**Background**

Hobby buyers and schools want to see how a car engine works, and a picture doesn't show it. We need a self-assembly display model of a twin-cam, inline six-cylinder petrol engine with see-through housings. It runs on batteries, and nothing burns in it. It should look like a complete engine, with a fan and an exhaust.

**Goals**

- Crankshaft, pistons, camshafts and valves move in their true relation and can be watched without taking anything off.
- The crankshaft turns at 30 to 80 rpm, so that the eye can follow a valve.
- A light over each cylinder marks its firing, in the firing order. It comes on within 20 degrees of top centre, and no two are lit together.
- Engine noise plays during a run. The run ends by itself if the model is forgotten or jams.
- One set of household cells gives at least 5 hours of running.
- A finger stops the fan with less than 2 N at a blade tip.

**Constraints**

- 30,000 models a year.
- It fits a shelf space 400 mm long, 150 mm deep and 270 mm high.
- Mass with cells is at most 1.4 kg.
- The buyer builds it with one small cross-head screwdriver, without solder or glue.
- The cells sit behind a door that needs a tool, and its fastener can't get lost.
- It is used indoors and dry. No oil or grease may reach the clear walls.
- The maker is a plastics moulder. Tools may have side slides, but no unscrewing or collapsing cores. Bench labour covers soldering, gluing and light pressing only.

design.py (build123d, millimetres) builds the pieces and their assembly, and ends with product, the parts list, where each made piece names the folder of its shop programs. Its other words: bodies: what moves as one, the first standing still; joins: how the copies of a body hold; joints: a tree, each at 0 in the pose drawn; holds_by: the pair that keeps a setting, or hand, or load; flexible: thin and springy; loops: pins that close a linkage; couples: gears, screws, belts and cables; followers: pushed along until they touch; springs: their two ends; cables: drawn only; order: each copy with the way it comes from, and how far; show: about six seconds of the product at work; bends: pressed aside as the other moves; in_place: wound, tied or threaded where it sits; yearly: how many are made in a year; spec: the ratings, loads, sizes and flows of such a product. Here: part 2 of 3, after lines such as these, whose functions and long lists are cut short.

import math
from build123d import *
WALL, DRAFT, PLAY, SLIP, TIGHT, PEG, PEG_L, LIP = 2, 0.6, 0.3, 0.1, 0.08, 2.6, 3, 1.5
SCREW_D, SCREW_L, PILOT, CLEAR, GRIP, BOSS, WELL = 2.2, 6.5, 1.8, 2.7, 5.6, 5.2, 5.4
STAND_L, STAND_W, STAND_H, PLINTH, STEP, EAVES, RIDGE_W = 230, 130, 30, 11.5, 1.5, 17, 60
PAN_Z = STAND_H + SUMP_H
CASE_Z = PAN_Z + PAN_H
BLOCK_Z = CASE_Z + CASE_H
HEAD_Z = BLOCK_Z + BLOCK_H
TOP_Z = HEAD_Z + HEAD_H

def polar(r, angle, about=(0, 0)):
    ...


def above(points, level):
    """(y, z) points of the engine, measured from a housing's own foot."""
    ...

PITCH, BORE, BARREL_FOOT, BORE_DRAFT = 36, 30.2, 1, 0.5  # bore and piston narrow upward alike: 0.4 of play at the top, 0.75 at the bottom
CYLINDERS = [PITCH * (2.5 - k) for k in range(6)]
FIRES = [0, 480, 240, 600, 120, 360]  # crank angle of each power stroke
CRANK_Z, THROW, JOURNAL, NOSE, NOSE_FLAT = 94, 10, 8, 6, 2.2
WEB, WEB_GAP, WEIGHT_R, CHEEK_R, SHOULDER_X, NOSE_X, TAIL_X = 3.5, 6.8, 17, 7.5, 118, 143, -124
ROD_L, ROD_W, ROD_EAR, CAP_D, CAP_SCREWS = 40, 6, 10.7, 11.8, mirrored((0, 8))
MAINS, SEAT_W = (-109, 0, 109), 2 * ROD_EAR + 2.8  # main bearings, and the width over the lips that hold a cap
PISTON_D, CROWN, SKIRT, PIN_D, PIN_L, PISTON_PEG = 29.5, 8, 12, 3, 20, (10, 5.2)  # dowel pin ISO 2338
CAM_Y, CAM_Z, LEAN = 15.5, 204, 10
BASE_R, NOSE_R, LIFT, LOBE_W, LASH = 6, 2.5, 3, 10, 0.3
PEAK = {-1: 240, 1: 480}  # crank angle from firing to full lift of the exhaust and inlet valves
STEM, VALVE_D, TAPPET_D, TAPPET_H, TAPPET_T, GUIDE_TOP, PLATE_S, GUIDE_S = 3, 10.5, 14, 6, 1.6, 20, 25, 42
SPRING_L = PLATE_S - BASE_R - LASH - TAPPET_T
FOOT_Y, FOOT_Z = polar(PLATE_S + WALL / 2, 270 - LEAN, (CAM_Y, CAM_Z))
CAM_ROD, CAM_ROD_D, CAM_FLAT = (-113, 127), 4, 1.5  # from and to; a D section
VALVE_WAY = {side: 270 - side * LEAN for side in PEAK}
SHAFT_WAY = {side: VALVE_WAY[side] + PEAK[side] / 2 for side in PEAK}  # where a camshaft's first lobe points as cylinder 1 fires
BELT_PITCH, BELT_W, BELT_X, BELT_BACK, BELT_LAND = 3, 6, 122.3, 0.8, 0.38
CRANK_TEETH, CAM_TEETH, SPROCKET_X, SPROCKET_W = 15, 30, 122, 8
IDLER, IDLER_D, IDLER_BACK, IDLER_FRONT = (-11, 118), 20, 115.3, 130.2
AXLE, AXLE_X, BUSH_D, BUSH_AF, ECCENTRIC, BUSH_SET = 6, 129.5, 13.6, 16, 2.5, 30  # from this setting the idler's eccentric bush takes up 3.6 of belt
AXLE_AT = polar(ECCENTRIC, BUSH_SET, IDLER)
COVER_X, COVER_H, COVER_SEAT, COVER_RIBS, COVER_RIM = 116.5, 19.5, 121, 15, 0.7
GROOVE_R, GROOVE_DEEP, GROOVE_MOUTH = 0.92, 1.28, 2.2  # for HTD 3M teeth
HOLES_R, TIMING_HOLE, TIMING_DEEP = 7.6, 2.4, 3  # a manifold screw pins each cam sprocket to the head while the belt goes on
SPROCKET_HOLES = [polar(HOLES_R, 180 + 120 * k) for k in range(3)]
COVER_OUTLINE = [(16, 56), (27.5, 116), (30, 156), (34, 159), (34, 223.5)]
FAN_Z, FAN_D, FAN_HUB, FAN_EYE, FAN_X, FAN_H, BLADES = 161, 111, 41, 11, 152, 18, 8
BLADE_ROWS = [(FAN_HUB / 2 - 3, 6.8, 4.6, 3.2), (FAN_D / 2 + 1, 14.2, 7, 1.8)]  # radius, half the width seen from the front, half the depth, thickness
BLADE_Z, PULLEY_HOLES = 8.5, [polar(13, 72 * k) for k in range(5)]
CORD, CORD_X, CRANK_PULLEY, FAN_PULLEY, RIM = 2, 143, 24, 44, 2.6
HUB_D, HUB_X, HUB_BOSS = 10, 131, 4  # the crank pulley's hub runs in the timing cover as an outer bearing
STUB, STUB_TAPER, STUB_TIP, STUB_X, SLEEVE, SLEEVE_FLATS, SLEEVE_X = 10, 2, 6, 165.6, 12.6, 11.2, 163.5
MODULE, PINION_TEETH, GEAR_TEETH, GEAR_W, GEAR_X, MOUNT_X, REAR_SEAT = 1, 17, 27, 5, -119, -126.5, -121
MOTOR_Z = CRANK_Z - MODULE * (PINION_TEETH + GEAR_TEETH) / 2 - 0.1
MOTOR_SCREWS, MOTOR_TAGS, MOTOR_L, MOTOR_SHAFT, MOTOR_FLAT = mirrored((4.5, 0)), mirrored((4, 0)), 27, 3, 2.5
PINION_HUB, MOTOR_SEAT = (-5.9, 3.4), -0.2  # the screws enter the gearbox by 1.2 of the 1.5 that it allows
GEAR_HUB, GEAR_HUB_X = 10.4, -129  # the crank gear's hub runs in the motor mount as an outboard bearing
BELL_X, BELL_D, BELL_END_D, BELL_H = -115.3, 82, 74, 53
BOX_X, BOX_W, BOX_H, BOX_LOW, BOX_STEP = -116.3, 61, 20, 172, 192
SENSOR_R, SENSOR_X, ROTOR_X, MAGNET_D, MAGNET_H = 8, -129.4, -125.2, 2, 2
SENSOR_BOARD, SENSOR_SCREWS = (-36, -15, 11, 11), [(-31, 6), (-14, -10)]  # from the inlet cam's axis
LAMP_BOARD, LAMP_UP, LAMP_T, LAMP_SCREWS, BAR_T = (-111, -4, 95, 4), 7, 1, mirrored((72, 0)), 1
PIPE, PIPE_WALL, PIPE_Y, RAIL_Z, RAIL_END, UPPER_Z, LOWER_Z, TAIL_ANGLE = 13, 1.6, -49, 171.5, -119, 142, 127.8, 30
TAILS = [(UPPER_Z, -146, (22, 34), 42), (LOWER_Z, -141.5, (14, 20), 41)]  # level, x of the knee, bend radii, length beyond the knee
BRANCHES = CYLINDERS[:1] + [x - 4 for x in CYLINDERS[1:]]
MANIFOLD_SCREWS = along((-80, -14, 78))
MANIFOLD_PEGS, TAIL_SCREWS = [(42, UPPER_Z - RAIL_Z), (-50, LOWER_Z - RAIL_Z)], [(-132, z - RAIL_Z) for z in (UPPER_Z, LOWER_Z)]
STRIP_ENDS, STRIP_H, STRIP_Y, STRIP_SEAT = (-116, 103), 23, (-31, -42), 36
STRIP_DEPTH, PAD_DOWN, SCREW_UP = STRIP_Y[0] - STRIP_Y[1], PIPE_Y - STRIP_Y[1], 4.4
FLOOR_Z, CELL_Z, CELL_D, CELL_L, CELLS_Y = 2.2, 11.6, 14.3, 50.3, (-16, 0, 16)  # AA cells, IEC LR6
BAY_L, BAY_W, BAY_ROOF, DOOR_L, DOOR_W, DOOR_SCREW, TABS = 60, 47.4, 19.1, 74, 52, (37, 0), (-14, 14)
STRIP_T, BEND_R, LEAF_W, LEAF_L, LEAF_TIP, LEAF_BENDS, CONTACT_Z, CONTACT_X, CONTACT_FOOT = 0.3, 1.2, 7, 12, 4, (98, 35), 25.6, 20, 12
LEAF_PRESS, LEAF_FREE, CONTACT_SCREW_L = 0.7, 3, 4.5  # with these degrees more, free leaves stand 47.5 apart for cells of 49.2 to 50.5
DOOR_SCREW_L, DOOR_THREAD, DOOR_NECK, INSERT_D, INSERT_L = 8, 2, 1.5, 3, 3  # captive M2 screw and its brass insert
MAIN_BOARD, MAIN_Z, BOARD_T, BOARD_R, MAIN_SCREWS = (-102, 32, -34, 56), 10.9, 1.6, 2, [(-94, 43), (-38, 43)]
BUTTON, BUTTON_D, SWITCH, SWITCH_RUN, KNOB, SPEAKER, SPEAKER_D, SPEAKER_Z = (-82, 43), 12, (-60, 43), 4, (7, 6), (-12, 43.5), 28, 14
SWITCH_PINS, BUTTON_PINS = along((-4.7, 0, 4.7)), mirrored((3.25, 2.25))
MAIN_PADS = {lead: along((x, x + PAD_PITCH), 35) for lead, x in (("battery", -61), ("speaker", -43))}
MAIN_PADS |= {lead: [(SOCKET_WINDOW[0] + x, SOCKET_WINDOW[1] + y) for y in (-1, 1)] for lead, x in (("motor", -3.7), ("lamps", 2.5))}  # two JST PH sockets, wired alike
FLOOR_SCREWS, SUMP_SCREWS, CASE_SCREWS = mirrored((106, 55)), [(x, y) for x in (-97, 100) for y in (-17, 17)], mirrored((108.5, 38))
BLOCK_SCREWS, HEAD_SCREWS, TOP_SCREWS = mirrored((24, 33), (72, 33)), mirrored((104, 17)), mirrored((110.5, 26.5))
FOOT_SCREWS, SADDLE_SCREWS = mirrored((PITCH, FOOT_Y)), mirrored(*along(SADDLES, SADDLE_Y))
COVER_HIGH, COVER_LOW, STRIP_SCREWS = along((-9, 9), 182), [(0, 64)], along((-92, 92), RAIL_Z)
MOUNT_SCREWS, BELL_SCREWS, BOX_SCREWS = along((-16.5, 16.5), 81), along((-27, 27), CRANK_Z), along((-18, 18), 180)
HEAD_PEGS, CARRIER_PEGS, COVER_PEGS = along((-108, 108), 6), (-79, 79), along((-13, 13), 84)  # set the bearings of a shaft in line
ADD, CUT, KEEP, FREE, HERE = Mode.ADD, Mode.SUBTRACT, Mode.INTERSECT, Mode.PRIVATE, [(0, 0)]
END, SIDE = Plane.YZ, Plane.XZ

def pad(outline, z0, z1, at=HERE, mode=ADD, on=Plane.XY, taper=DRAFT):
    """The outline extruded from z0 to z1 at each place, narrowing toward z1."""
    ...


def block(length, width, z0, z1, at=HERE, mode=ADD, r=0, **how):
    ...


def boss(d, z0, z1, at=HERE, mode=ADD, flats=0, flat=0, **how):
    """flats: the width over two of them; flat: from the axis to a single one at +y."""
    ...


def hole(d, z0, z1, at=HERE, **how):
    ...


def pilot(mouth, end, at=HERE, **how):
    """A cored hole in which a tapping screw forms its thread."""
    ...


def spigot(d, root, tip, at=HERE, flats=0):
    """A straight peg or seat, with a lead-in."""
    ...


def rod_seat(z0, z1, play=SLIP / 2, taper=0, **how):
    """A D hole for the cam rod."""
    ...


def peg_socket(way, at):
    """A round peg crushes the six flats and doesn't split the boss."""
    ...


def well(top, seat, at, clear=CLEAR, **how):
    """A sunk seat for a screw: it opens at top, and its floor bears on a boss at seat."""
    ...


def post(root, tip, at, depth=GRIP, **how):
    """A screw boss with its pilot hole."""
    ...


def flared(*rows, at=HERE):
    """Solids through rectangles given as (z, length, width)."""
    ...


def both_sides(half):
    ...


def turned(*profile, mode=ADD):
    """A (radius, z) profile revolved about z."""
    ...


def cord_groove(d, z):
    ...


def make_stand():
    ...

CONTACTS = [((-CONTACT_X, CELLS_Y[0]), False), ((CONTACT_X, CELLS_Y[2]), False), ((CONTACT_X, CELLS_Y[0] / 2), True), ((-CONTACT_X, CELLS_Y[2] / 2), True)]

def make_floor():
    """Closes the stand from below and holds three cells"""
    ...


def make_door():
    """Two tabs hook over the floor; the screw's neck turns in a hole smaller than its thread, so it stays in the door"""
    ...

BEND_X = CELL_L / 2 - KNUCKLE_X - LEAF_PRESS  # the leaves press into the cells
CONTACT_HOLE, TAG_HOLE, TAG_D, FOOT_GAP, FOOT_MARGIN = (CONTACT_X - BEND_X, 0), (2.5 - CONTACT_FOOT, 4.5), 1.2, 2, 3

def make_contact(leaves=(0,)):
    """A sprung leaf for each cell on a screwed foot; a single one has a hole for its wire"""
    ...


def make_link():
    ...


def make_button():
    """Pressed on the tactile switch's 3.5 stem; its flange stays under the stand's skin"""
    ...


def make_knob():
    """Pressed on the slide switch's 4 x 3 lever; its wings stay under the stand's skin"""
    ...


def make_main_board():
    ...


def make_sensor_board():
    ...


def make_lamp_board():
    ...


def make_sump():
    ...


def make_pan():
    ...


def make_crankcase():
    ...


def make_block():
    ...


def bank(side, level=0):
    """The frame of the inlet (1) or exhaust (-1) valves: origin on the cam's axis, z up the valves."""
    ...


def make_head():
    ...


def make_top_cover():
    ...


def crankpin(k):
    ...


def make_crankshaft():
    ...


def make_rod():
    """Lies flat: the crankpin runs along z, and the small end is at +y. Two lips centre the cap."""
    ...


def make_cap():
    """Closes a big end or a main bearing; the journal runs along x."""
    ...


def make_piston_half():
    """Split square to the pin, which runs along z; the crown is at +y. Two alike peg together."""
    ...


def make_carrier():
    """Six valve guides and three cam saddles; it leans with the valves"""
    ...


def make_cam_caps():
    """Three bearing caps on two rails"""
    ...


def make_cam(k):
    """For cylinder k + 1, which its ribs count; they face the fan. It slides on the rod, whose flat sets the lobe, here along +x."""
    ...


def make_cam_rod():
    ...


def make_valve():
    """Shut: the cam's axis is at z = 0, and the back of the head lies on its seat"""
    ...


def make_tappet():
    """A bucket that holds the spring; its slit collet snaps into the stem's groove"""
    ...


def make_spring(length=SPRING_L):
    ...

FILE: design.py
# Timing drive. The wheels as (y, z, pitch radius), listed anticlockwise; the idler bears on the back of the slack run.
CRANK_R, CAM_R = (teeth * BELT_PITCH / math.tau for teeth in (CRANK_TEETH, CAM_TEETH))
WHEELS = [(-CAM_Y, CAM_Z, CAM_R), (*IDLER, -IDLER_D / 2 - BELT_BACK), (0, CRANK_Z, CRANK_R), (CAM_Y, CAM_Z, CAM_R)]

def belt_line(wheels, out=0):
    """The closed line that lies so far outside a belt's pitch line, from the top of the last wheel."""
    runs = list(zip(wheels[-1:] + wheels, wheels))
    normals = [math.degrees(math.atan2(b[1] - a[1], b[0] - a[0]) - math.acos((a[2] - b[2]) / math.dist(a[:2], b[:2]))) for a, b in runs]
    with BuildLine() as line:
        for (a, b), normal, leave in zip(runs, normals, normals[1:] + normals):
            run = Line(polar(a[2] + out, normal, a), polar(b[2] + out, normal, b))
            TangentArc(run @ 1, polar(b[2] + out, leave, b), tangent=run % 1)
    return line.wire()


def belt_teeth():
    """The middle of each tooth; one lies midway between the cams."""
    line = belt_line(WHEELS)
    count, first = round(line.length / BELT_PITCH), line.param_at_point((0, CAM_Z + CAM_R))
    spots = [(first + k / count) % 1 for k in range(count)]
    return [line @ u + (line % u).rotate(Axis.Z, 90) * 0.66 for u in spots]


def make_timing_belt():
    with BuildPart() as belt:
        with BuildSketch():
            add(Face(belt_line(WHEELS, BELT_BACK), [belt_line(WHEELS, -BELT_LAND)]))
            with Locations(belt_teeth()):
                Circle(0.87)
        extrude(amount=BELT_W)
    return belt.part


def sprocket_teeth(teeth, z0, z1, first=0, taper=0):
    r = teeth * BELT_PITCH / math.tau - BELT_LAND
    with BuildSketch() as groove:
        with Locations((GROOVE_R - GROOVE_DEEP, 0)):
            Circle(GROOVE_R)
        Polygon((-0.7, -0.8), (0, -GROOVE_MOUTH / 2), (0, GROOVE_MOUTH / 2), (-0.7, 0.8), align=None)
    with BuildSketch() as wheel:
        Circle(r)
        with PolarLocations(r, teeth, first):
            add(groove.sketch, mode=CUT)
    pad(wheel.sketch, z0, z1, taper=taper)


def make_cam_sprocket():
    """The teeth start at z = 0; the hub is the camshaft's front journal, which the maker presses on the rod."""
    hub, rod_end, nose = 3 * PITCH - SPROCKET_X, CAM_ROD[1] - SPROCKET_X, COVER_X + COVER_H - WALL - 2 * PLAY - SPROCKET_X
    seat = rod_end - 7
    with BuildPart() as sprocket:
        sprocket_teeth(CAM_TEETH, 0, SPROCKET_W)
        boss(2 * CAM_Y - 0.8, 0, -2.4)
        boss(2 * CAM_R - 7, SPROCKET_W, 0, mode=CUT)
        boss(9, 0, nose)  # the timing cover stops it here
        boss(5, nose, rod_end + WALL, mode=CUT)
        with PolarLocations(0, len(SPROCKET_HOLES)):
            block(8, 1.4, 0, SPROCKET_W - 1, [(7.5, 0)])
        hole(3.4, -3, 0, SPROCKET_HOLES[1:])
        boss(TIMING_HOLE + 2, 0, 4, SPROCKET_HOLES[:1])  # the timing pin's hole has a collar
        hole(TIMING_HOLE, -3, 4, SPROCKET_HOLES[:1])
        boss(JOURNAL, -2.4, hub)
        boss(5.2, hub, seat, mode=CUT)
        boss(4.9, seat, seat + 1.2, mode=CUT, taper=40)
        rod_seat(seat, rod_end, -TIGHT)
    return sprocket.part


def make_crank_sprocket():
    lowest = min(belt_teeth(), key=lambda tooth: tooth.Y)
    with BuildPart() as sprocket:
        sprocket_teeth(CRANK_TEETH, BELT_W + 0.6, -1.2, math.degrees(math.atan2(lowest.Y - CRANK_Z, lowest.X)), DRAFT)
        boss(2 * CRANK_R + 4, BELT_W + 0.6, HUB_X - SPROCKET_X - 0.2)
        boss(10, -1.2, SHOULDER_X - SPROCKET_X)
        boss(NOSE + 0.35, SHOULDER_X - SPROCKET_X, HUB_X - SPROCKET_X, mode=CUT, flat=NOSE_FLAT + 0.18)
        hole(2, BELT_W + 0.6, HUB_X - SPROCKET_X, [(0, -CRANK_R - 2)])  # timing notch
    return sprocket.part


def make_idler():
    back, front = IDLER_BACK - SPROCKET_X, IDLER_FRONT - SPROCKET_X
    with BuildPart() as idler:
        boss(IDLER_D + 3, BELT_W + 0.8, front)
        boss(IDLER_D, BELT_W + 0.8, back)
        boss(BUSH_D + PLAY, front, back, mode=CUT)
    return idler.part


def make_idler_bush():
    """Turned on its axle by the hexagon until the belt is snug, then clamped by its screw"""
    back, under, seat, centre = IDLER_BACK - SPROCKET_X, IDLER_FRONT + PLAY - SPROCKET_X, AXLE_X - SPROCKET_X, [(0, -ECCENTRIC)]
    with BuildSketch() as hexagon:
        RegularPolygon(BUSH_AF / 2, 6, major_radius=False)
    with BuildPart() as bush:
        boss(BUSH_D, under, back, centre)
        pad(hexagon.sketch, under, under + 1.8, centre)
        boss(AXLE + 0.15, back, seat, mode=CUT)
        boss(3.4, back, seat - 1, [(0, -(AXLE + BUSH_D) / 4 - ECCENTRIC / 2)], CUT, taper=1)
        hole(CLEAR, seat, seat + WALL)
        hole(4.6, seat + WALL, under + 1.8)
    return bush.part


def cover_outline(inset=0):
    with BuildSketch() as outline:
        Polygon(*both_sides(above(COVER_OUTLINE, CRANK_Z)), align=None)
        fillet(outline.vertices().group_by(Axis.Y)[-1], 14)
        if inset:
            offset(amount=-inset, kind=Kind.INTERSECTION)
    return outline.sketch


def make_timing_cover():
    """The origin lies on the crank's axis, in the plane of the rim."""
    fan, tip, edge = [(0, FAN_Z - CRANK_Z)], STUB_X - COVER_X, above(COVER_OUTLINE[:3], CRANK_Z)
    side, inside, seat = Wire.make_polygon(edge, close=False), COVER_H - WALL, COVER_SEAT - COVER_X
    ribs = [(way * (p.X - 0.3), p.Y) for p in (side @ ((k + 2) / (COVER_RIBS + 2)) for k in range(COVER_RIBS)) for way in (-1, 1)]
    with BuildPart() as cover:
        pad(cover_outline(), 0, COVER_H)
        pad(cover_outline(-COVER_RIM), 0, 2.5)
        boss(3.4, 0, COVER_H - 0.5, ribs)
        pad(cover_outline(WALL), 0, inside, mode=CUT)
        # The fan's axle tapers from a blended root, and six ribs back it
        boss(STUB + 5, COVER_H, COVER_H + 1, fan)
        boss(STUB + 1.6, COVER_H + 1, COVER_H + 2.2, fan, taper=40)
        boss(STUB, COVER_H + 1, SLEEVE_X - COVER_X - 1, fan, taper=STUB_TAPER)
        boss(STUB_TIP, SLEEVE_X - COVER_X - 1, tip, fan)
        boss(STUB - 0.6, inside, inside - 3.5, fan)
        for turn in (0, 60, 120):
            block(34, 1.2, inside, inside - 3.4, on=Plane(Pos(*fan[0]) * Rot(0, 0, turn)))
        boss(STUB - 4, inside - 3.5, tip - GRIP - 2.6, fan, CUT, taper=STUB_TAPER)
        pilot(tip, tip - GRIP - 1, fan)
        well(COVER_H, seat, above(COVER_HIGH + COVER_LOW, CRANK_Z), CLEAR + 0.3)
        boss(4, inside, seat + PLAY, above(COVER_PEGS, CRANK_Z))
        spigot(PEG, seat + PLAY, seat - PEG_L, above(COVER_PEGS, CRANK_Z))
        boss(HUB_D + 3.8, COVER_H, COVER_H + HUB_BOSS)
        boss(HUB_D + PLAY, COVER_H + HUB_BOSS, inside, mode=CUT)
    return cover.part

# Fan drive: z = 0 in the plane of the round belt

def make_crank_pulley():
    back, seat = HUB_X - CORD_X, NOSE_X - CORD_X
    with BuildPart() as pulley:
        boss(CRANK_PULLEY + 4, -RIM, 5)
        boss(19, -RIM, -6)
        cord_groove(CRANK_PULLEY, 0)
        boss(16, -6, seat, mode=CUT)
        boss(HUB_D, seat, back)
        boss(19.5, 5, seat + WALL, mode=CUT)
        boss(15, seat + WALL, 5)
        boss(9.5, 5, seat + WALL, mode=CUT)
        boss(NOSE + 0.3, back, seat, mode=CUT, flat=NOSE_FLAT + 0.15)
        hole(CLEAR, seat, seat + WALL)
    return pulley.part


def make_fan_pulley():
    back, tip = COVER_X + COVER_H + 1 + PLAY - CORD_X, SLEEVE_X - CORD_X
    with BuildPart() as pulley:
        boss(FAN_PULLEY + 3, -RIM, RIM)
        cord_groove(FAN_PULLEY, 0)
        boss(FAN_PULLEY - 6, RIM, -0.6, mode=CUT)
        hole(10.4, -3, 0, PULLEY_HOLES)
        boss(STUB + 4.4, -RIM, back)
        boss(STUB + 4.4, -RIM, tip - 6, taper=STUB_TAPER)
        spigot(SLEEVE, tip - 6, tip, flats=SLEEVE_FLATS)
        boss(STUB + PLAY, back, tip, mode=CUT, taper=STUB_TAPER)
        boss(STUB + 2, back, back + 1.4, mode=CUT, taper=40)
    return pulley.part


def blade_sweep(low, high):
    """The twisted solid along +x between two heights over a blade's rear face, in blade thicknesses."""
    with BuildPart() as twisted:
        for r, half, deep, thick in BLADE_ROWS:
            with BuildSketch(END.offset(r)):
                Polygon(*[(way * half, BLADE_Z - way * deep + up * thick) for way, up in ((1, low), (1, high), (-1, high), (-1, low))], align=None)
        loft(ruled=True)
    return twisted.part


def blade_plan(inset):
    (root, narrow, *_), (tip, wide, *_) = BLADE_ROWS
    return Polygon(*[(x, way * (half - inset)) for x, half, way in ((root, narrow, -1), (tip, wide, -1), (tip, wide, 1), (root, narrow, 1))], align=None)


def fan_blade():
    with BuildPart() as blade:
        with BuildSketch() as plan:
            blade_plan(1)
            Circle(FAN_D / 2, mode=KEEP)
            fillet(plan.vertices().sort_by(Axis.X)[-2:], 4)
        extrude(amount=FAN_H)
        add(blade_sweep(0, 1), mode=KEEP)
    return blade.part


def behind_blade():
    with BuildSketch() as plan:
        blade_plan(0.3)
    return blade_sweep(-10, 0.5) & pad(plan.sketch, 0, FAN_H, mode=FREE, taper=2)

def make_fan():
    seat, blade = SLEEVE_X - FAN_X, fan_blade()
    root = behind_blade() & boss(FAN_HUB + 1.3, FAN_H, 0, mode=FREE, taper=1)  # behind a blade the hub's draft runs the other way
    web, recess, lean = FAN_H - 3.2, FAN_H - 1.4, {"taper": 1.2}
    with BuildSketch(Plane.XY.offset(FAN_H)) as windows:
        Circle(12.2)
        Circle(8.6, mode=CUT)
        with PolarLocations(0, BLADES // 2, 0, 180):
            Rectangle(FAN_HUB, 1.8, mode=CUT)
    with BuildPart() as fan:
        boss(FAN_HUB + 0.2, 0, FAN_H, **lean)
        with PolarLocations(0, BLADES):
            add([blade, root])
        boss(FAN_HUB - 2 * WALL, 0, web, mode=CUT, **lean)
        boss(FAN_HUB - 3.8, FAN_H, recess, mode=CUT, taper=5)
        boss(29, recess, FAN_H, taper=5)
        extrude(windows.sketch, web - FAN_H, taper=3, mode=CUT)
        boss(SLEEVE + 3.6, web, seat - 4.5, **lean)
        boss(FAN_EYE, FAN_H, seat + 1.8, mode=CUT, **lean)
        hole(SLEEVE - TIGHT, 0, seat, flats=SLEEVE_FLATS - TIGHT)
        boss(STUB_TIP + 0.8, FAN_H, seat, mode=CUT, **lean)
    return fan.part


FAN_WHEELS = [(0, CRANK_Z, CRANK_PULLEY / 2), (0, FAN_Z, FAN_PULLEY / 2)]


def make_fan_belt():
    path = belt_line(FAN_WHEELS)
    with BuildPart() as belt:
        with BuildSketch(Plane(path @ 0, z_dir=path % 0)):
            Circle(CORD / 2)
        sweep(path=path)
    return belt.part


# Motor drive, rear housings and lamps: z runs along the engine's x

def spur_teeth(teeth, first):
    """Involute teeth of 20 degrees with 0.2 modules of backlash a pair, and a cored web, from z = 0 down."""
    r = MODULE * teeth / 2
    base, root, tip = r * math.cos(math.radians(20)), r - 1.25 * MODULE, r + MODULE
    involute = lambda radius: math.tan(a := math.acos(min(base / radius, 1))) - a
    half = lambda radius: math.degrees((math.pi / 2 - 0.1) / teeth + involute(r) - involute(radius))
    radii = [base, (base + r) / 2, r, (r + tip) / 2, tip]
    with BuildSketch() as tooth:
        with BuildLine():
            left, right = (Spline([polar(radius, way * half(radius)) for radius in radii]) for way in (1, -1))
            Line(left @ 1, right @ 1)
            Polyline(left @ 0, polar(root - 0.3, half(base) + 1), polar(root - 0.3, -half(base) - 1), right @ 0)
        make_face()
    with BuildSketch() as wheel:
        Circle(root)
        with PolarLocations(0, teeth, first):
            add(tooth.sketch)
    extrude(wheel.sketch, -GEAR_W)
    boss(2 * root - 4, 0, 2 - GEAR_W, mode=CUT)


def make_crank_gear():
    seat, end = TAIL_X - GEAR_X, GEAR_HUB_X - GEAR_X
    with BuildPart() as gear:
        spur_teeth(GEAR_TEETH, -90)
        boss(GEAR_HUB, -GEAR_W, 0.8)
        spigot(GEAR_HUB, -GEAR_W, end)
        boss(WELL, end, seat - WALL, mode=CUT)
        hole(NOSE + SLIP, 1, seat, flat=NOSE_FLAT + SLIP / 2)
        hole(CLEAR, seat, seat - WALL)
    return gear.part


def make_pinion():
    with BuildPart() as pinion:
        spur_teeth(PINION_TEETH, 90 + 180 / PINION_TEETH)
        for end in PINION_HUB:  # shut in between the motor's screws and the pan
            boss(7, -GEAR_W, end)
        boss(4, PINION_HUB[1], 0, mode=CUT)
        hole(MOTOR_SHAFT + SLIP, 0, PINION_HUB[0], flat=MOTOR_FLAT - (MOTOR_SHAFT - SLIP) / 2)  # slides on the N20's D shaft, whose gearbox bears no pressing
    return pinion.part


def make_motor_mount():
    """The N20's face screws to z = -WALL; an eye above it carries the crank gear's hub, so one piece holds both gears in mesh"""
    feet, eye, seat = above(MOUNT_SCREWS, MOTOR_Z), (0, CRANK_Z - MOTOR_Z), REAR_SEAT - MOUNT_X
    with BuildPart() as mount:
        with BuildSketch(Plane.XY.offset(-WALL)) as plate:
            Polygon(*both_sides([(9, -7), (feet[1][0] + 5, feet[1][1] - 3), (feet[1][0] + 5, feet[1][1] + 5), (4, eye[1] + 8.5)]), align=None)
            fillet(plate.vertices(), 3)
        extrude(amount=WALL)
        well(-WALL, seat, feet)
        boss(BOSS + 3, seat, seat + LIP, feet)  # sockets on the crankcase's bosses set the gears' centres
        boss(BOSS + SLIP, seat + LIP, seat, feet, CUT, taper=2)
        boss(GEAR_HUB + PLAY + 2 * WALL, 0, LIP, [eye])
        hole(GEAR_HUB + PLAY, -WALL, LIP, [eye])
        hole(4.2, -WALL, 0)
        hole(1.8, -WALL, 0, MOTOR_SCREWS)
        hole(3.6, MOTOR_SEAT, 0, MOTOR_SCREWS)
    return mount.part


LEAD_Y = 14
BELL_NOTCH, BOX_NOTCH = (LEAD_Y, 4 - BELL_D / 2), (LEAD_Y / 2, BOX_LOW - CAM_Z + 1)


def lead_notch(*at):
    """Lets a lead through a rim, and stops the knot behind it"""
    return block(3, 8, 0, -2, [at], FREE, taper=3)


def bell_body(inset=0):
    with BuildPart() as body:
        turned((0, 0), (BELL_D / 2 - inset, 0), (BELL_END_D / 2 - inset, inset - BELL_H), (0, inset - BELL_H))
        fillet(body.edges().sort_by(Axis.Z)[0], 3 - inset)
    return body.part


def make_bell():
    with BuildPart() as bell:
        add(bell_body())
        with PolarLocations(0, 2, 45, 180):  # four ribs
            add(flared((0, BELL_D + 3, 3), (3 - BELL_H, BELL_END_D + 3, 1.8)))
        add(bell_body(WALL), mode=CUT)
        well(-BELL_H, REAR_SEAT - BELL_X, above(BELL_SCREWS, CRANK_Z))
        add(lead_notch(*BELL_NOTCH), mode=CUT)
    return bell.part


def box_outline(inset=0):
    half, top = BOX_W / 2, TOP_Z - 0.5
    with BuildSketch() as outline:
        Polygon(*both_sides(above([(half + 1, BOX_LOW), (half + 1, BOX_LOW + 4), (half + 0.4, BOX_LOW + 4.6), (half + 0.4, BOX_STEP), (half - 0.2, BOX_STEP + 0.6), (half - 0.2, top - 4), (half - 4, top)], CAM_Z)), align=None)
    with BuildSketch() as room:
        with Locations((0, (top + BOX_LOW) / 2 - CAM_Z)):
            RectangleRounded(BOX_W - 2 * WALL, top - BOX_LOW - 2 * WALL, 4)
    return (room if inset else outline).sketch


def make_sensor_box():
    """The origin lies midway between the cams, in the plane of the rim."""
    with BuildPart() as box:
        pad(box_outline(), 0, -BOX_H)
        pad(box_outline(WALL), 0, WALL - BOX_H, mode=CUT)
        post(WALL - BOX_H, SENSOR_X - BOX_X, [(y + CAM_Y, z) for y, z in SENSOR_SCREWS], depth=GRIP + 0.4)
        well(-BOX_H, REAR_SEAT - BOX_X, above(BOX_SCREWS, CAM_Z))
        add(lead_notch(*BOX_NOTCH), mode=CUT)
    return box.part


def make_rotor():
    """Carries the magnet past six Hall switches; its face is at z = 0"""
    hub, rod_end = -3 * PITCH - ROTOR_X, CAM_ROD[0] - ROTOR_X
    with BuildPart() as rotor:
        boss(2 * SENSOR_R + MAGNET_D + 3, 0, 3.2)
        boss(JOURNAL, 3.2, hub)
        rod_seat(rod_end, hub)
        boss(4.9, hub, hub - 1.2, mode=CUT, taper=40)
        boss(2.8, rod_end, 2, mode=CUT)
        hole(MAGNET_D + 0.1, 0, MAGNET_H, [(SENSOR_R, 0)])
        boss(3, 0, SENSOR_X + LAMP_T + 2 * PLAY - ROTOR_X)  # the board stops it here, clear of the switches
    return rotor.part


def make_lamp_bar():
    """Backs the lamp board and keeps its light down"""
    with BuildPart() as cover:
        block(5 * PITCH + 5, 8, 0, 3.4, r=2)
        block(5 * PITCH + 2.6, 5.6, 3.4, BAR_T, mode=CUT, r=1)
        hole(CLEAR, 0, BAR_T, LAMP_SCREWS)
    return cover.part


# Exhaust: x along the engine, y up from the rail, z outward

def pipes(inset=0):
    """Rail, six branches at 45 degrees and two tail pipes."""
    first, r = BRANCHES[0], PIPE / 2 - inset
    branch = lambda x: Plane((x, 0, 0), x_dir=(0, 0, -1), z_dir=(-1, -1, 0))
    with BuildPart() as tubes:
        boss(2 * r + 0.6, RAIL_END, first, on=END, taper=0)
        with Locations((RAIL_END, 0), (first, 0)):
            Sphere(r + 0.3, rotation=(0, 90, 0))
        for n, (z, knee, bends, tail) in enumerate(TAILS):  # from the first and the third branch
            x, y = BRANCHES[2 * n], z - RAIL_Z
            with BuildLine() as route:
                FilletPolyline((x, 0), (x + y, y), (knee, y), polar(tail + inset, 180 + TAIL_ANGLE, (knee, y)), radius=bends)
            with BuildSketch(branch(x)):
                Circle(r - 0.1 * n)
            sweep(path=route.wire())
        for x in BRANCHES[1:2] + BRANCHES[3:]:
            boss(2 * r - 0.4, 0, (RAIL_Z - UPPER_Z) * math.sqrt(2), on=branch(x), taper=0)
    return tubes.part


def manifold_half(way):
    with BuildPart() as room:
        add(pipes(PIPE_WALL))
        boss(BOSS + 2, way * PIPE, 0, MANIFOLD_SCREWS, CUT)
        boss(BOSS + 1 - way, way * PIPE, 0, TAIL_SCREWS, CUT)
        boss(BOSS + 0.2, way * PIPE, 0, MANIFOLD_PEGS, CUT)
    with BuildPart() as half:
        add(pipes())
        block(14, 3.4, 0, way * 1.5, [(TAIL_SCREWS[0][0] + 4, (UPPER_Z + LOWER_Z) / 2 - RAIL_Z)])  # ties the two tails
        add(room.part, mode=CUT)
        split(bisect_by=Plane.XY, keep=Keep.TOP if way > 0 else Keep.BOTTOM)
    return half.part


def make_manifold_outer():
    with BuildPart() as half:
        add(manifold_half(1))
        hole(CLEAR, 0, PIPE, MANIFOLD_SCREWS)
        hole(4.8, SCREW_UP, PIPE, MANIFOLD_SCREWS)
        spigot(PEG, 0, -PEG_L, MANIFOLD_PEGS)
        pilot(0, SCREW_L - WALL + 0.6, TAIL_SCREWS)
    return half.part


def make_manifold_inner():
    with BuildPart() as half:
        add(manifold_half(-1))
        boss(BOSS + 1, -4, PAD_DOWN, MANIFOLD_SCREWS)
        hole(CLEAR, 0, -PIPE, MANIFOLD_SCREWS + TAIL_SCREWS)
        boss(4.8, -PIPE, -WALL, TAIL_SCREWS, CUT)
        peg_socket(-1, MANIFOLD_PEGS)
    return half.part


def strip_outline(inset=0):
    rear, front = STRIP_ENDS
    with BuildSketch() as outline:
        with Locations(((rear + front) / 2, 0)):
            Rectangle(front - rear - 2 * inset, STRIP_H - 2 * inset)
        fillet(outline.vertices().group_by(Axis.X)[-1], STRIP_H / 2 - inset - 0.2)
        fillet(outline.vertices().group_by(Axis.X)[0], 3 - inset)
    return outline.sketch


def make_strip():
    with BuildPart() as strip:
        pad(strip_outline(), 0, STRIP_DEPTH)
        fillet(strip.edges().group_by(Axis.Z)[-1], 1)
        pad(strip_outline(WALL), 0, STRIP_DEPTH - WALL, mode=CUT)
        boss(BOSS, STRIP_DEPTH - WALL, STRIP_DEPTH - GRIP - 1.4, MANIFOLD_SCREWS)
        pilot(STRIP_DEPTH, STRIP_DEPTH - GRIP, MANIFOLD_SCREWS)
        well(STRIP_DEPTH, STRIP_SEAT + STRIP_Y[0], above(STRIP_SCREWS, RAIL_Z))
    return strip.part


# Bought parts

def make_screw(d=SCREW_D, length=SCREW_L, head=4.2, high=1.8, point=1.76):
    with BuildPart() as screw:
        turned((0, -length), (d / 2 - point / 2, -length), (d / 2, point - length), (d / 2, 0), (head / 2, 0), (head / 2, 0.6 * high), (head / 3, high), (0, high))
        for size in ((head / 2, head / 8), (head / 8, head / 2)):
            block(*size, high, high / 2, mode=CUT, taper=0)
    return screw.part


def make_door_screw():
    with BuildPart() as screw:
        add(make_screw(DOOR_NECK, DOOR_SCREW_L, 4, 1.6, 0.2))
        boss(DOOR_THREAD, -DOOR_SCREW_L, INSERT_L - DOOR_SCREW_L, taper=0)
    return screw.part


def make_round(d, length, bore=0):
    with BuildPart() as piece:
        boss(d, 0, length, taper=0)
        if bore:
            hole(bore, 0, length)
    return piece.part


def make_cell():
    with BuildPart() as cell:
        boss(CELL_D, 0, CELL_L - 1.2, taper=0)
        boss(5.1, 0, CELL_L, taper=0)
    return cell.part


def make_motor():
    with BuildPart() as motor:
        block(12, 10, 0, -1.5, taper=0)  # gearbox plates, posts and a middle gear
        block(12, 10, -8, -9, taper=0)
        boss(2, -0.5, -8.5, [(4.9, -3.9), (-4.9, 3.9)], taper=0)
        boss(5.8, -8.2, -5, [(-1.8, -1.8)], taper=0)
        boss(4, 0, 0.8, taper=0)
        boss(12, -9, -24, flats=10, taper=0)
        boss(5, -24, -25, taper=0)
        block(0.4, 1.8, -24, -MOTOR_L, MOTOR_TAGS, taper=0)
        hole(MOTOR_SHAFT + 0.06, -2, 2)
        hole(1.6, 0, -2, MOTOR_SCREWS)
    return motor.part


def make_motor_shaft():
    with BuildPart() as shaft:
        boss(MOTOR_SHAFT, -4.5, 10, taper=0)
        block(MOTOR_SHAFT, MOTOR_SHAFT, 2, 10, [(0, MOTOR_FLAT)], CUT, taper=0)
        boss(6.6, -4.5, -1.7, taper=0)  # the last gear
        with PolarLocations(3.5, 22):
            block(0.9, 0.5, -4.5, -1.7, taper=0)
    return shaft.part


def make_speaker():
    with BuildPart() as speaker:
        turned((0, -5), (6.75, -5), (6.75, -3.1), (11.4, -3.1), (11.7, -1.1), (SPEAKER_D / 2, -1.1), (SPEAKER_D / 2, 0), (12, 0), (5, -1.8), (0, -0.8))
        block(5, 3.6, -3.1, -3.8, [(0, -9)], taper=0)  # terminals
    return speaker.part


def make_switch():
    with BuildPart() as body:
        block(12.7, 6.9, 0, 8, taper=0)
        block(4.2 + SWITCH_RUN, 3.2, 7, 8, mode=CUT, taper=0)
        block(1.2, 0.4, 0, -3.2, SWITCH_PINS, taper=0)
    return body.part


def make_switch_lever():
    with BuildPart() as lever:
        block(4, 3, 7.05, 12, [(-SWITCH_RUN / 2, 0)], taper=0)
    return lever.part


def make_tact():
    with BuildPart() as body:
        block(6, 6, 0, 3.5, taper=0)
        block(0.6, 0.7, 1.3, -3.5, BUTTON_PINS, taper=0)
        hole(3.7, 2.2, 3.5)
    return body.part


def make_tact_stem():
    with BuildPart() as stem:
        boss(3.5, 2.7, 9.5, taper=0)
    return stem.part


# Places

def level(z, at=HERE, down=False):
    return [Pos(x, y, z) * Rot(180 * down, 0, 0) for x, y in at]


def facing(x, at, turn=0, back=False):
    """Places whose z runs along the engine, toward the fan or back from it."""
    return [END.location * Pos(y, z, x) * Rot(180 * back, 0, turn) for y, z in at]


def camshafts(x, turn=0):
    return [facing(x, [(side * CAM_Y, CAM_Z)], SHAFT_WAY[side] + turn)[0] for side in SIDES]


def outward(y, at):
    return [SIDE.location * Pos(x, z, -y) for x, z in at]


SIX, SIDES = range(6), (-1, 1)
CRANK, FAN, MOTOR = [(0, CRANK_Z)], [(0, FAN_Z)], [(0, MOTOR_Z)]
ROD_LEAN = [math.degrees(math.asin(crankpin(k)[0] / ROD_L)) for k in SIX]
BIG_ENDS = [(x, crankpin(k)[0], CRANK_Z + crankpin(k)[1]) for k, x in enumerate(CYLINDERS)]
SMALL_ENDS = [(x, 0, z + ROD_L * math.cos(math.radians(lean))) for (x, _, z), lean in zip(BIG_ENDS, ROD_LEAN)]
CAPS = [Pos(at) * Rot(180 + lean, 0, 0) for at, lean in zip(BIG_ENDS, ROD_LEAN)] + [Pos(x, 0, CRANK_Z) for x in MAINS]
VALVES = [(side, k) for side in SIDES for k in SIX]
OPEN = [(LIFT - LASH) * ((FIRES[k] + PEAK[side]) % 720 == 0) for side, k in VALVES]
VALVE_FRAMES = [Pos(CYLINDERS[k], 0) * bank(side) for side, k in VALVES]
CAMS = [camshafts(x, fires / 2) for x, fires in zip(CYLINDERS, FIRES)]
SPRING_SEATS = [at * Pos(0, 0, -PLATE_S) for at in VALVE_FRAMES]
BOARD_TOP, ROTOR = MAIN_Z + BOARD_T, camshafts(ROTOR_X)[1]
KNOB_AT = (SWITCH[0] - SWITCH_RUN / 2, SWITCH[1])
CONTACT_AT = [Pos(math.copysign(BEND_X, x), y, CONTACT_Z) * Rot(0, 0, 180 * (x < 0)) for (x, y), _ in CONTACTS]

SCREWS = {
    "main board": level(MAIN_Z, MAIN_SCREWS, down=True),
    "sump": level(STAND_H - WALL, SUMP_SCREWS, down=True),
    "floor": level(FLOOR_Z, FLOOR_SCREWS, down=True),
    "pan": level(PAN_Z + WALL, SUMP_SCREWS),
    "crankcase": level(CASE_Z + WALL, CASE_SCREWS),
    **{f"cap {k + 1}": [cap * place for place in level(WALL, CAP_SCREWS)] for k, cap in enumerate(CAPS)},
    "block": level(BLOCK_Z + WALL, BLOCK_SCREWS),
    "lamps": level(HEAD_Z + LAMP_UP + LAMP_T + BAR_T, LAMP_SCREWS),
    "carriers": level(FOOT_Z + WALL / 2, FOOT_SCREWS),
    "head": level(HEAD_Z + WALL, HEAD_SCREWS),
    **{f"cam caps {side}": [bank(side) * place for place in level(WALL, SADDLE_SCREWS)] for side in SIDES},
    "tensioner": facing(AXLE_X + WALL, [AXLE_AT]),
    "timing cover": facing(COVER_SEAT + WALL, COVER_HIGH + COVER_LOW),
    "crank pulley": facing(NOSE_X + WALL, CRANK),
    "fan": facing(STUB_X + 0.8, FAN),
    "crank gear": facing(TAIL_X - WALL, CRANK, back=True),
    "motor mount": facing(REAR_SEAT - WALL, MOUNT_SCREWS, back=True),
    "bell": facing(REAR_SEAT - WALL, BELL_SCREWS, back=True),
    "sensor board": facing(SENSOR_X + LAMP_T, [(y + CAM_Y, z + CAM_Z) for y, z in SENSOR_SCREWS]),
    "sensor box": facing(REAR_SEAT - WALL, BOX_SCREWS, back=True),
    "top cover": level(TOP_Z + WALL, TOP_SCREWS),
    "strip": outward(-STRIP_SEAT - WALL, STRIP_SCREWS),
    "tails": [outward(PIPE_Y, [(0, RAIL_Z)])[0] * place for place in level(-WALL, TAIL_SCREWS, down=True)],
}


def copies(piece, places):
    return [place * piece for place in places]


if __name__ == "__main__":
    assembly = Compound(children=[
        Pos(0, 0, 0) * make_stand(),  # Stand-1
        Pos(0, 0, FLOOR_Z) * make_floor(),  # Floor-1
        Pos(0, 0, FLOOR_Z) * make_door(),  # Door-1

        *copies(make_door_screw(), level(FLOOR_Z, [DOOR_SCREW], down=True)),  # Door screw
        *copies(make_round(INSERT_D, -INSERT_L, DOOR_THREAD), level(FLOOR_Z + DOOR_SCREW_L, [DOOR_SCREW])),  # Door insert
        *copies(make_contact(), CONTACT_AT[:2]),  # Battery contact
        *copies(make_link(), CONTACT_AT[2:]),  # Battery link
        *copies(make_screw(length=CONTACT_SCREW_L), level(CONTACT_Z + STRIP_T, [at for at, _ in CONTACTS])),  # Contact screw
        *copies(make_cell(), [facing(0, [(y, CELL_Z)], back=y != 0)[0] * Pos(0, 0, -CELL_L / 2) for y in CELLS_Y]),  # Cell
        Pos(0, 0, MAIN_Z) * make_main_board(),  # Main board-1
        Pos(*SWITCH, BOARD_TOP) * make_switch(),  # Slide switch-1
        Pos(*SWITCH, BOARD_TOP) * make_switch_lever(),  # Slide switch lever-1
        Pos(*KNOB_AT, BOARD_TOP + 9) * make_knob(),  # Switch knob-1
        Pos(*BUTTON, BOARD_TOP) * make_tact(),  # Tactile switch-1
        Pos(*BUTTON, BOARD_TOP) * make_tact_stem(),  # Tactile switch stem-1
        Pos(*BUTTON, BOARD_TOP + 8.5) * make_button(),  # Start button-1
        Pos(*SPEAKER, SPEAKER_Z) * make_speaker(),  # Loudspeaker-1
        Pos(0, 0, STAND_H) * make_sump(),  # Sump-1
        Pos(0, 0, PAN_Z) * make_pan(),  # Pan-1
        Pos(0, 0, CASE_Z) * make_crankcase(),  # Crankcase-1
        Pos(0, 0, BLOCK_Z) * make_block(),  # Cylinder block-1
        Pos(0, 0, HEAD_Z) * make_head(),  # Cylinder head-1
        Pos(0, 0, TOP_Z) * make_top_cover(),  # Top cover-1
        Pos(0, 0, CRANK_Z) * make_crankshaft(),  # Crankshaft-1
        *copies(make_rod(), [facing(x, [(y, z)], lean)[0] for (x, y, z), lean in zip(BIG_ENDS, ROD_LEAN)]),  # Connecting rod
        *copies(make_cap(), CAPS),  # Bearing cap
        *copies(make_piston_half(), [Pos(at) * Rot(0, 0, turn) * END.location for at in SMALL_ENDS for turn in (0, 180)]),  # Piston half
        *copies(make_round(PIN_D, PIN_L), [facing(x - PIN_L / 2, [(y, z)])[0] for x, y, z in SMALL_ENDS]),  # Piston pin
        *copies(make_carrier(), map(bank, SIDES)),  # Valve carrier
        *copies(make_cam_caps(), map(bank, SIDES)),  # Cam caps
        *copies(make_valve(), [at * Pos(0, 0, -lift) for at, lift in zip(VALVE_FRAMES, OPEN)]),  # Valve
        *copies(make_tappet(), [at * Pos(0, 0, -BASE_R - LASH - lift) for at, lift in zip(VALVE_FRAMES, OPEN)]),  # Tappet
        *copies(make_spring(), [at for at, lift in zip(SPRING_SEATS, OPEN) if not lift]),  # Valve spring
        *copies(make_spring(SPRING_L - max(OPEN)), [at for at, lift in zip(SPRING_SEATS, OPEN) if lift]),  # Open valve spring
        *copies(make_cam(0), CAMS[0]),  # Cam A
        *copies(make_cam(1), CAMS[1]),  # Cam B
        *copies(make_cam(2), CAMS[2]),  # Cam C
        *copies(make_cam(3), CAMS[3]),  # Cam D
        *copies(make_cam(4), CAMS[4]),  # Cam E
        *copies(make_cam(5), CAMS[5]),  # Cam F
        *copies(make_cam_rod(), camshafts(0)),  # Cam rod
        *copies(make_cam_sprocket(), camshafts(SPROCKET_X)),  # Cam sprocket
        *copies(make_crank_sprocket(), facing(SPROCKET_X, CRANK)),  # Crank sprocket
        *copies(make_idler(), facing(SPROCKET_X, [IDLER])),  # Idler
        *copies(make_idler_bush(), facing(SPROCKET_X, [AXLE_AT], BUSH_SET - 90)),  # Idler bush
        *copies(make_timing_belt(), facing(BELT_X, HERE)),  # Timing belt
        *copies(make_timing_cover(), facing(COVER_X, CRANK)),  # Timing cover
        *copies(make_crank_pulley(), facing(CORD_X, CRANK)),  # Crank pulley
        *copies(make_fan_pulley(), facing(CORD_X, FAN)),  # Fan pulley
        *copies(make_fan(), facing(FAN_X, FAN)),  # Fan
        *copies(make_round(8, 0.8, 2.7), facing(STUB_X, FAN)),  # Fan washer
        *copies(make_fan_belt(), facing(CORD_X, HERE)),  # Fan belt
        *copies(make_crank_gear(), facing(GEAR_X, CRANK)),  # Crank gear
        *copies(make_pinion(), facing(GEAR_X, MOTOR)),  # Pinion
        *copies(make_motor_mount(), facing(MOUNT_X, MOTOR)),  # Motor mount
        *copies(make_motor(), facing(MOUNT_X - WALL, MOTOR)),  # Gear motor
        *copies(make_motor_shaft(), facing(MOUNT_X - WALL, MOTOR)),  # Gear motor shaft
        *copies(make_screw(1.6, 3, 3.2, 1.3, 0.2), facing(MOUNT_X + MOTOR_SEAT, above(MOTOR_SCREWS, -MOTOR_Z))),  # Motor screw
        *copies(make_bell(), facing(BELL_X, CRANK)),  # Bell housing
        *copies(make_sensor_box(), facing(BOX_X, [(0, CAM_Z)])),  # Sensor box
        *copies(make_sensor_board(), facing(SENSOR_X, [(CAM_Y, CAM_Z)])),  # Sensor board
        ROTOR * make_rotor(),  # Rotor-1
        ROTOR * Pos(SENSOR_R, 0) * make_round(MAGNET_D, MAGNET_H),  # Magnet-1
        *copies(make_lamp_board(), level(HEAD_Z + LAMP_UP + LAMP_T, down=True)),  # Lamp board
        Pos(0, 0, HEAD_Z + LAMP_UP + LAMP_T) * make_lamp_bar(),  # Lamp bar-1
        *copies(make_strip(), outward(STRIP_Y[0], [(0, RAIL_Z)])),  # Manifold strip
        *copies(make_manifold_inner(), outward(PIPE_Y, [(0, RAIL_Z)])),  # Manifold inner
        *copies(make_manifold_outer(), outward(PIPE_Y, [(0, RAIL_Z)])),  # Manifold outer
        *copies(make_screw(length=16), outward(PIPE_Y - SCREW_UP, above(MANIFOLD_SCREWS, -RAIL_Z))),  # Manifold screw
        *copies(make_screw(), sum(SCREWS.values(), [])),  # Screw
    ])


def names(piece, *numbers):
    return [f"{piece}-{n}" for n in numbers]


def screws(joint):
    before = sum(len(SCREWS[other]) for other in list(SCREWS)[:list(SCREWS).index(joint)])
    return names("Screw", *range(before + 1, before + len(SCREWS[joint]) + 1))


def made(material, finish, *pieces, **more):
    return {name: {"folder": name.lower().replace(" ", "_"), "material": material, "finish": finish, **more} for name in pieces}


def put(pieces, way, travel=60):
    return {"put": [pieces] if isinstance(pieces, str) else pieces, "from": list(way), "travel": travel}


def group(name, first, *steps):
    return {"group": name, "steps": [{"put": first}, *steps]}


def wire(colour, *points):
    return {"d": 1, "finish": f"{colour} plastic", "through": [["frame", point] for point in points]}


def onto_main(lead, n):
    return [(*MAIN_PADS[lead][n], BOARD_TOP + up) for up in (14 if lead in ("motor", "lamps") else 6, 0)]


def onto_sensors(at):
    return [(SENSOR_X + LAMP_T + up, CAM_Y + at[0], CAM_Z + at[1]) for up in (4, 0)]


TAG_X = BEND_X + TAG_HOLE[0]
UP, DOWN, FRONT, REAR, NEAR = (0, 0, 1), (0, 0, -1), (1, 0, 0), (-1, 0, 0), (0, -1, 0)
UP_VALVE = {side: (0, *polar(-1, VALVE_WAY[side])) for side in SIDES}
UP_ROD = [(0, *polar(1, 90 + lean)) for lean in ROD_LEAN]
BANK = {-1: range(1, 7), 1: range(7, 13)}
SPRINGS = [f"{'Open valve' if lift else 'Valve'} spring-{OPEN[:n + 1].count(lift)}" for n, lift in enumerate(OPEN)]
CAM_KINDS = [f"Cam {letter}" for letter in "ABCDEF"]
CAM_SET = {side: [f"{kind}-{n}" for kind in CAM_KINDS] for n, side in enumerate(SIDES, 1)}
CAMSHAFT = {-1: "exhaust cam", 1: "inlet cam"}
GEAR_MOTOR, SLIDE_SWITCH, TACT_SWITCH = "micro metal gear motor N20, 3 V, 100 rpm", "slide switch SPDT, 12.7 x 6.9, 4 mm travel, lever 4", "tactile switch 6 x 6 x 9.5, through-hole, 1.6 N"
opposite = lambda way: [-v for v in way]
hinge = lambda name, at, on="frame": {"name": name, "type": "hinge", "on": on, "moves": name, "at": list(at), "axis": FRONT}

product = {
    "name": "See-through inline six-cylinder engine model",
    "yearly": 30000,
    "pieces": {
        **made("ABS", "#123f63 plastic", "Stand", "Floor", "Door", "Start button", "Switch knob"),
        **made("ABS", "black plastic", "Sump", "Pan", "Top cover", "Bell housing", "Sensor box", "Manifold strip", "Fan", "Rotor"),
        **made("ABS", "clear", "Crankcase", "Cylinder block", "Cylinder head", "Timing cover", "Valve carrier", "Cam caps"),  # the clear grade, MABS
        **made("ABS", "#56697a plastic", "Manifold inner", "Manifold outer"),
        **made("ABS", "#a9adb3 plastic", "Crankshaft", "Piston half", "Valve"),
        **made("acetal (POM)", "#a9adb3 plastic", "Connecting rod", "Bearing cap"),
        **made("ABS", "#d3172a plastic", *CAM_KINDS, "Lamp bar", "Idler bush"),
        **made("acetal (POM)", "#d3172a plastic", "Tappet", "Cam sprocket", "Crank sprocket", "Idler", "Crank pulley"),
        **made("acetal (POM)", "black plastic", "Fan pulley", "Motor mount"),
        **made("acetal (POM)", "#123f63 plastic", "Pinion"),
        **made("PA6", "#123f63 plastic", "Crank gear"),
        **made("free-cutting steel 11SMnPb30", "zinc steel", "Cam rod"),
        **made("spring steel", "steel", "Valve spring", "Open valve spring"),  # one spring; the second name is its length at full lift
        **made("phosphor bronze", "nickel", "Battery contact", "Battery link", flexible=True),
        **made("FR4", "green", "Main board", "Sensor board", "Lamp board"),
        "Screw": {"bought": "TAPPING 2.2x6.5"},
        "Contact screw": {"bought": "TAPPING 2.2x4.5"},
        "Door screw": {"bought": "captive pan-head screw M2 x 8, shank necked to 1.5, thread 3 long", "material": "steel", "finish": "zinc steel", "grams": 0.25,
                       "threads": [{"male": True, "d": DOOR_THREAD, "pitch": 0.4, "from": [0, 0, INSERT_L - DOOR_SCREW_L], "to": [0, 0, -DOOR_SCREW_L]}]},
        "Door insert": {"bought": "INSERT M2x3"},
        "Manifold screw": {"bought": "TAPPING 2.2x16", "finish": "blackened steel"},
        "Motor screw": {"bought": "ISO7045 M1.6x3"},  # ordered with a nylon locking patch
        "Piston pin": {"bought": "ISO2338 3x20"},
        "Magnet": {"bought": "MAGNET 2x2"},
        "Cell": {"bought": "CELL AA"},
        "Fan washer": {"bought": "large washer DIN 9021 M2.5, 8 x 0.8, zinc steel", "material": "steel", "finish": "blackened steel", "grams": 0.3},
        "Timing belt": {"bought": "timing belt round-tooth 3 mm, 6 wide, endless, 327 long, 109 teeth", "material": "rubber", "finish": "black rubber", "grams": 5, "flexible": True},
        "Fan belt": {"bought": "round drive belt 2 mm, endless, 235 long", "material": "polyurethane", "finish": "black rubber", "grams": 0.9, "flexible": True},
        "Gear motor": {"bought": GEAR_MOTOR, "material": "steel", "finish": "zinc steel", "grams": 8.5,
                       "threads": [{"male": False, "d": 1.6, "pitch": 0.35, "from": [x, y, 0], "to": [x, y, -1.5]} for x, y in MOTOR_SCREWS]},
        "Gear motor shaft": {"bought": GEAR_MOTOR, "material": "steel", "finish": "steel", "grams": 1.5},
        "Loudspeaker": {"bought": "film-cone speaker 28 mm, 32 ohm 0.5 W", "material": "zinc steel", "finish": "zinc steel", "grams": 5.5},
        "Slide switch": {"bought": SLIDE_SWITCH, "material": "zinc steel", "finish": "zinc steel", "grams": 1.5},
        "Slide switch lever": {"bought": SLIDE_SWITCH, "material": "pom", "finish": "black plastic", "grams": 0.3},
        "Tactile switch": {"bought": TACT_SWITCH, "material": "pa6", "finish": "black plastic", "grams": 0.25},
        "Tactile switch stem": {"bought": TACT_SWITCH, "material": "pom", "finish": "grey plastic", "grams": 0.1},
    },
    "bodies": {
        "frame": ["Stand-1"],
        "power switch": ["Slide switch lever-1", "Switch knob-1"],
        "start": ["Tactile switch stem-1", "Start button-1"],
        "motor": ["Gear motor shaft-1", "Pinion-1"],
        "crank": ["Crankshaft-1", "Crank gear-1", "Crank sprocket-1", "Crank pulley-1", *screws("crank gear"), *screws("crank pulley")],
        **{f"rod {k + 1}": [f"Connecting rod-{k + 1}", f"Bearing cap-{k + 1}", *screws(f"cap {k + 1}")] for k in SIX},
        **{f"piston {k + 1}": [*names("Piston half", 2 * k + 1, 2 * k + 2), f"Piston pin-{k + 1}"] for k in SIX},
        "exhaust cam": ["Cam rod-1", "Cam sprocket-1", *CAM_SET[-1]],
        "inlet cam": ["Cam rod-2", "Cam sprocket-2", *CAM_SET[1], "Rotor-1", "Magnet-1"],
        **{f"valve {n}": [f"Valve-{n}", f"Tappet-{n}"] for n in range(1, 13)},
        "tensioner": ["Idler bush-1"],
        "idler": ["Idler-1"],
        "fan": ["Fan pulley-1", "Fan-1"],
    },
    "joins": [  # each pressed piece is also shut in or screwed; flats carry the torque
        ["Loudspeaker-1", "Stand-1", "glue"], ["Door insert-1", "Floor-1", "press"], ["Slide switch-1", "Main board-1", "solder"], ["Tactile switch-1", "Main board-1", "solder"],
        ["Switch knob-1", "Slide switch lever-1", "press"], ["Start button-1", "Tactile switch stem-1", "press"],
        ["Fan-1", "Fan pulley-1", "press"], ["Magnet-1", "Rotor-1", "glue"], ["Manifold outer-1", "Manifold inner-1", "press"],
        *[[*names("Piston half", 2 * k + 1, 2 * k + 2), "press"] for k in SIX],
        *[[f"Tappet-{n}", f"Valve-{n}", "snap"] for n in range(1, 13)],
        *[[f"Cam sprocket-{n}", f"Cam rod-{n}", "press"] for n in (1, 2)],
    ],

    "joints": [
        {"name": "power switch", "type": "slide", "on": "frame", "moves": "power switch", "at": [*KNOB_AT, BOARD_TOP + 8], "axis": FRONT, "range": [0, SWITCH_RUN]},
        {"name": "start", "type": "slide", "on": "frame", "moves": "start", "at": [*BUTTON, BOARD_TOP + 4], "axis": DOWN, "range": [0, 0.25]},
        hinge("motor", (MOUNT_X, 0, MOTOR_Z)), hinge("crank", (0, 0, CRANK_Z)), hinge("fan", (CORD_X, 0, FAN_Z)),
        {**hinge("tensioner", (BELT_X, *AXLE_AT)), "holds_by": [*screws("tensioner"), "Idler bush-1"]},  # turns only with the cover off and its screw eased
        hinge("idler", (BELT_X, *IDLER), "tensioner"),
        *[hinge(CAMSHAFT[side], (0, side * CAM_Y, CAM_Z)) for side in SIDES],
        *[hinge(f"rod {k + 1}", BIG_ENDS[k], "crank") for k in SIX],
        *[{"name": f"piston {k + 1}", "type": "slide", "on": "frame", "moves": f"piston {k + 1}", "at": at, "axis": UP,
           "range": [CRANK_Z + ROD_L + way * THROW - at[2] for way in SIDES]} for k, at in enumerate(SMALL_ENDS)],
        *[{"name": f"valve {n + 1}", "type": "slide", "on": "frame", "moves": f"valve {n + 1}", "at": (VALVE_FRAMES[n] * Pos(0, 0, -PLATE_S)).position,
           "axis": opposite(UP_VALVE[side]), "range": [-OPEN[n], LIFT - LASH - OPEN[n]]} for n, (side, _) in enumerate(VALVES)],
    ],
    "loops": [{"between": [f"rod {k + 1}", f"piston {k + 1}"], "at": SMALL_ENDS[k], "axis": FRONT} for k in SIX],
    "couples": [
        {"follows": "crank", "drive": "motor", "ratio": -PINION_TEETH / GEAR_TEETH, "between": ["Crank gear-1", "Pinion-1"]},
        *[{"follows": CAMSHAFT[side], "drive": "crank", "ratio": CRANK_TEETH / CAM_TEETH, "between": [f"Cam sprocket-{n}", "Crank sprocket-1"], "belt": "Timing belt-1"} for n, side in enumerate(SIDES, 1)],
        {"follows": "idler", "drive": "crank", "between": ["Idler-1", "Crank sprocket-1"], "belt": "Timing belt-1", "crossed": True},
        {"follows": "fan", "drive": "crank", "between": ["Fan pulley-1", "Crank pulley-1"], "belt": "Fan belt-1"},
    ],
    "bends": [["Timing belt-1", "Idler-1"]],
    "followers": [{"joint": f"valve {n}", "between": [f"Tappet-{n}", CAM_SET[side][k]], "toward": -1} for n, (side, k) in enumerate(VALVES, 1)],
    "springs": [{"copy": SPRINGS[n], "from": ["frame", at.position], "to": [f"valve {n + 1}", (at * Pos(0, 0, SPRING_L - OPEN[n])).position]} for n, at in enumerate(SPRING_SEATS)],
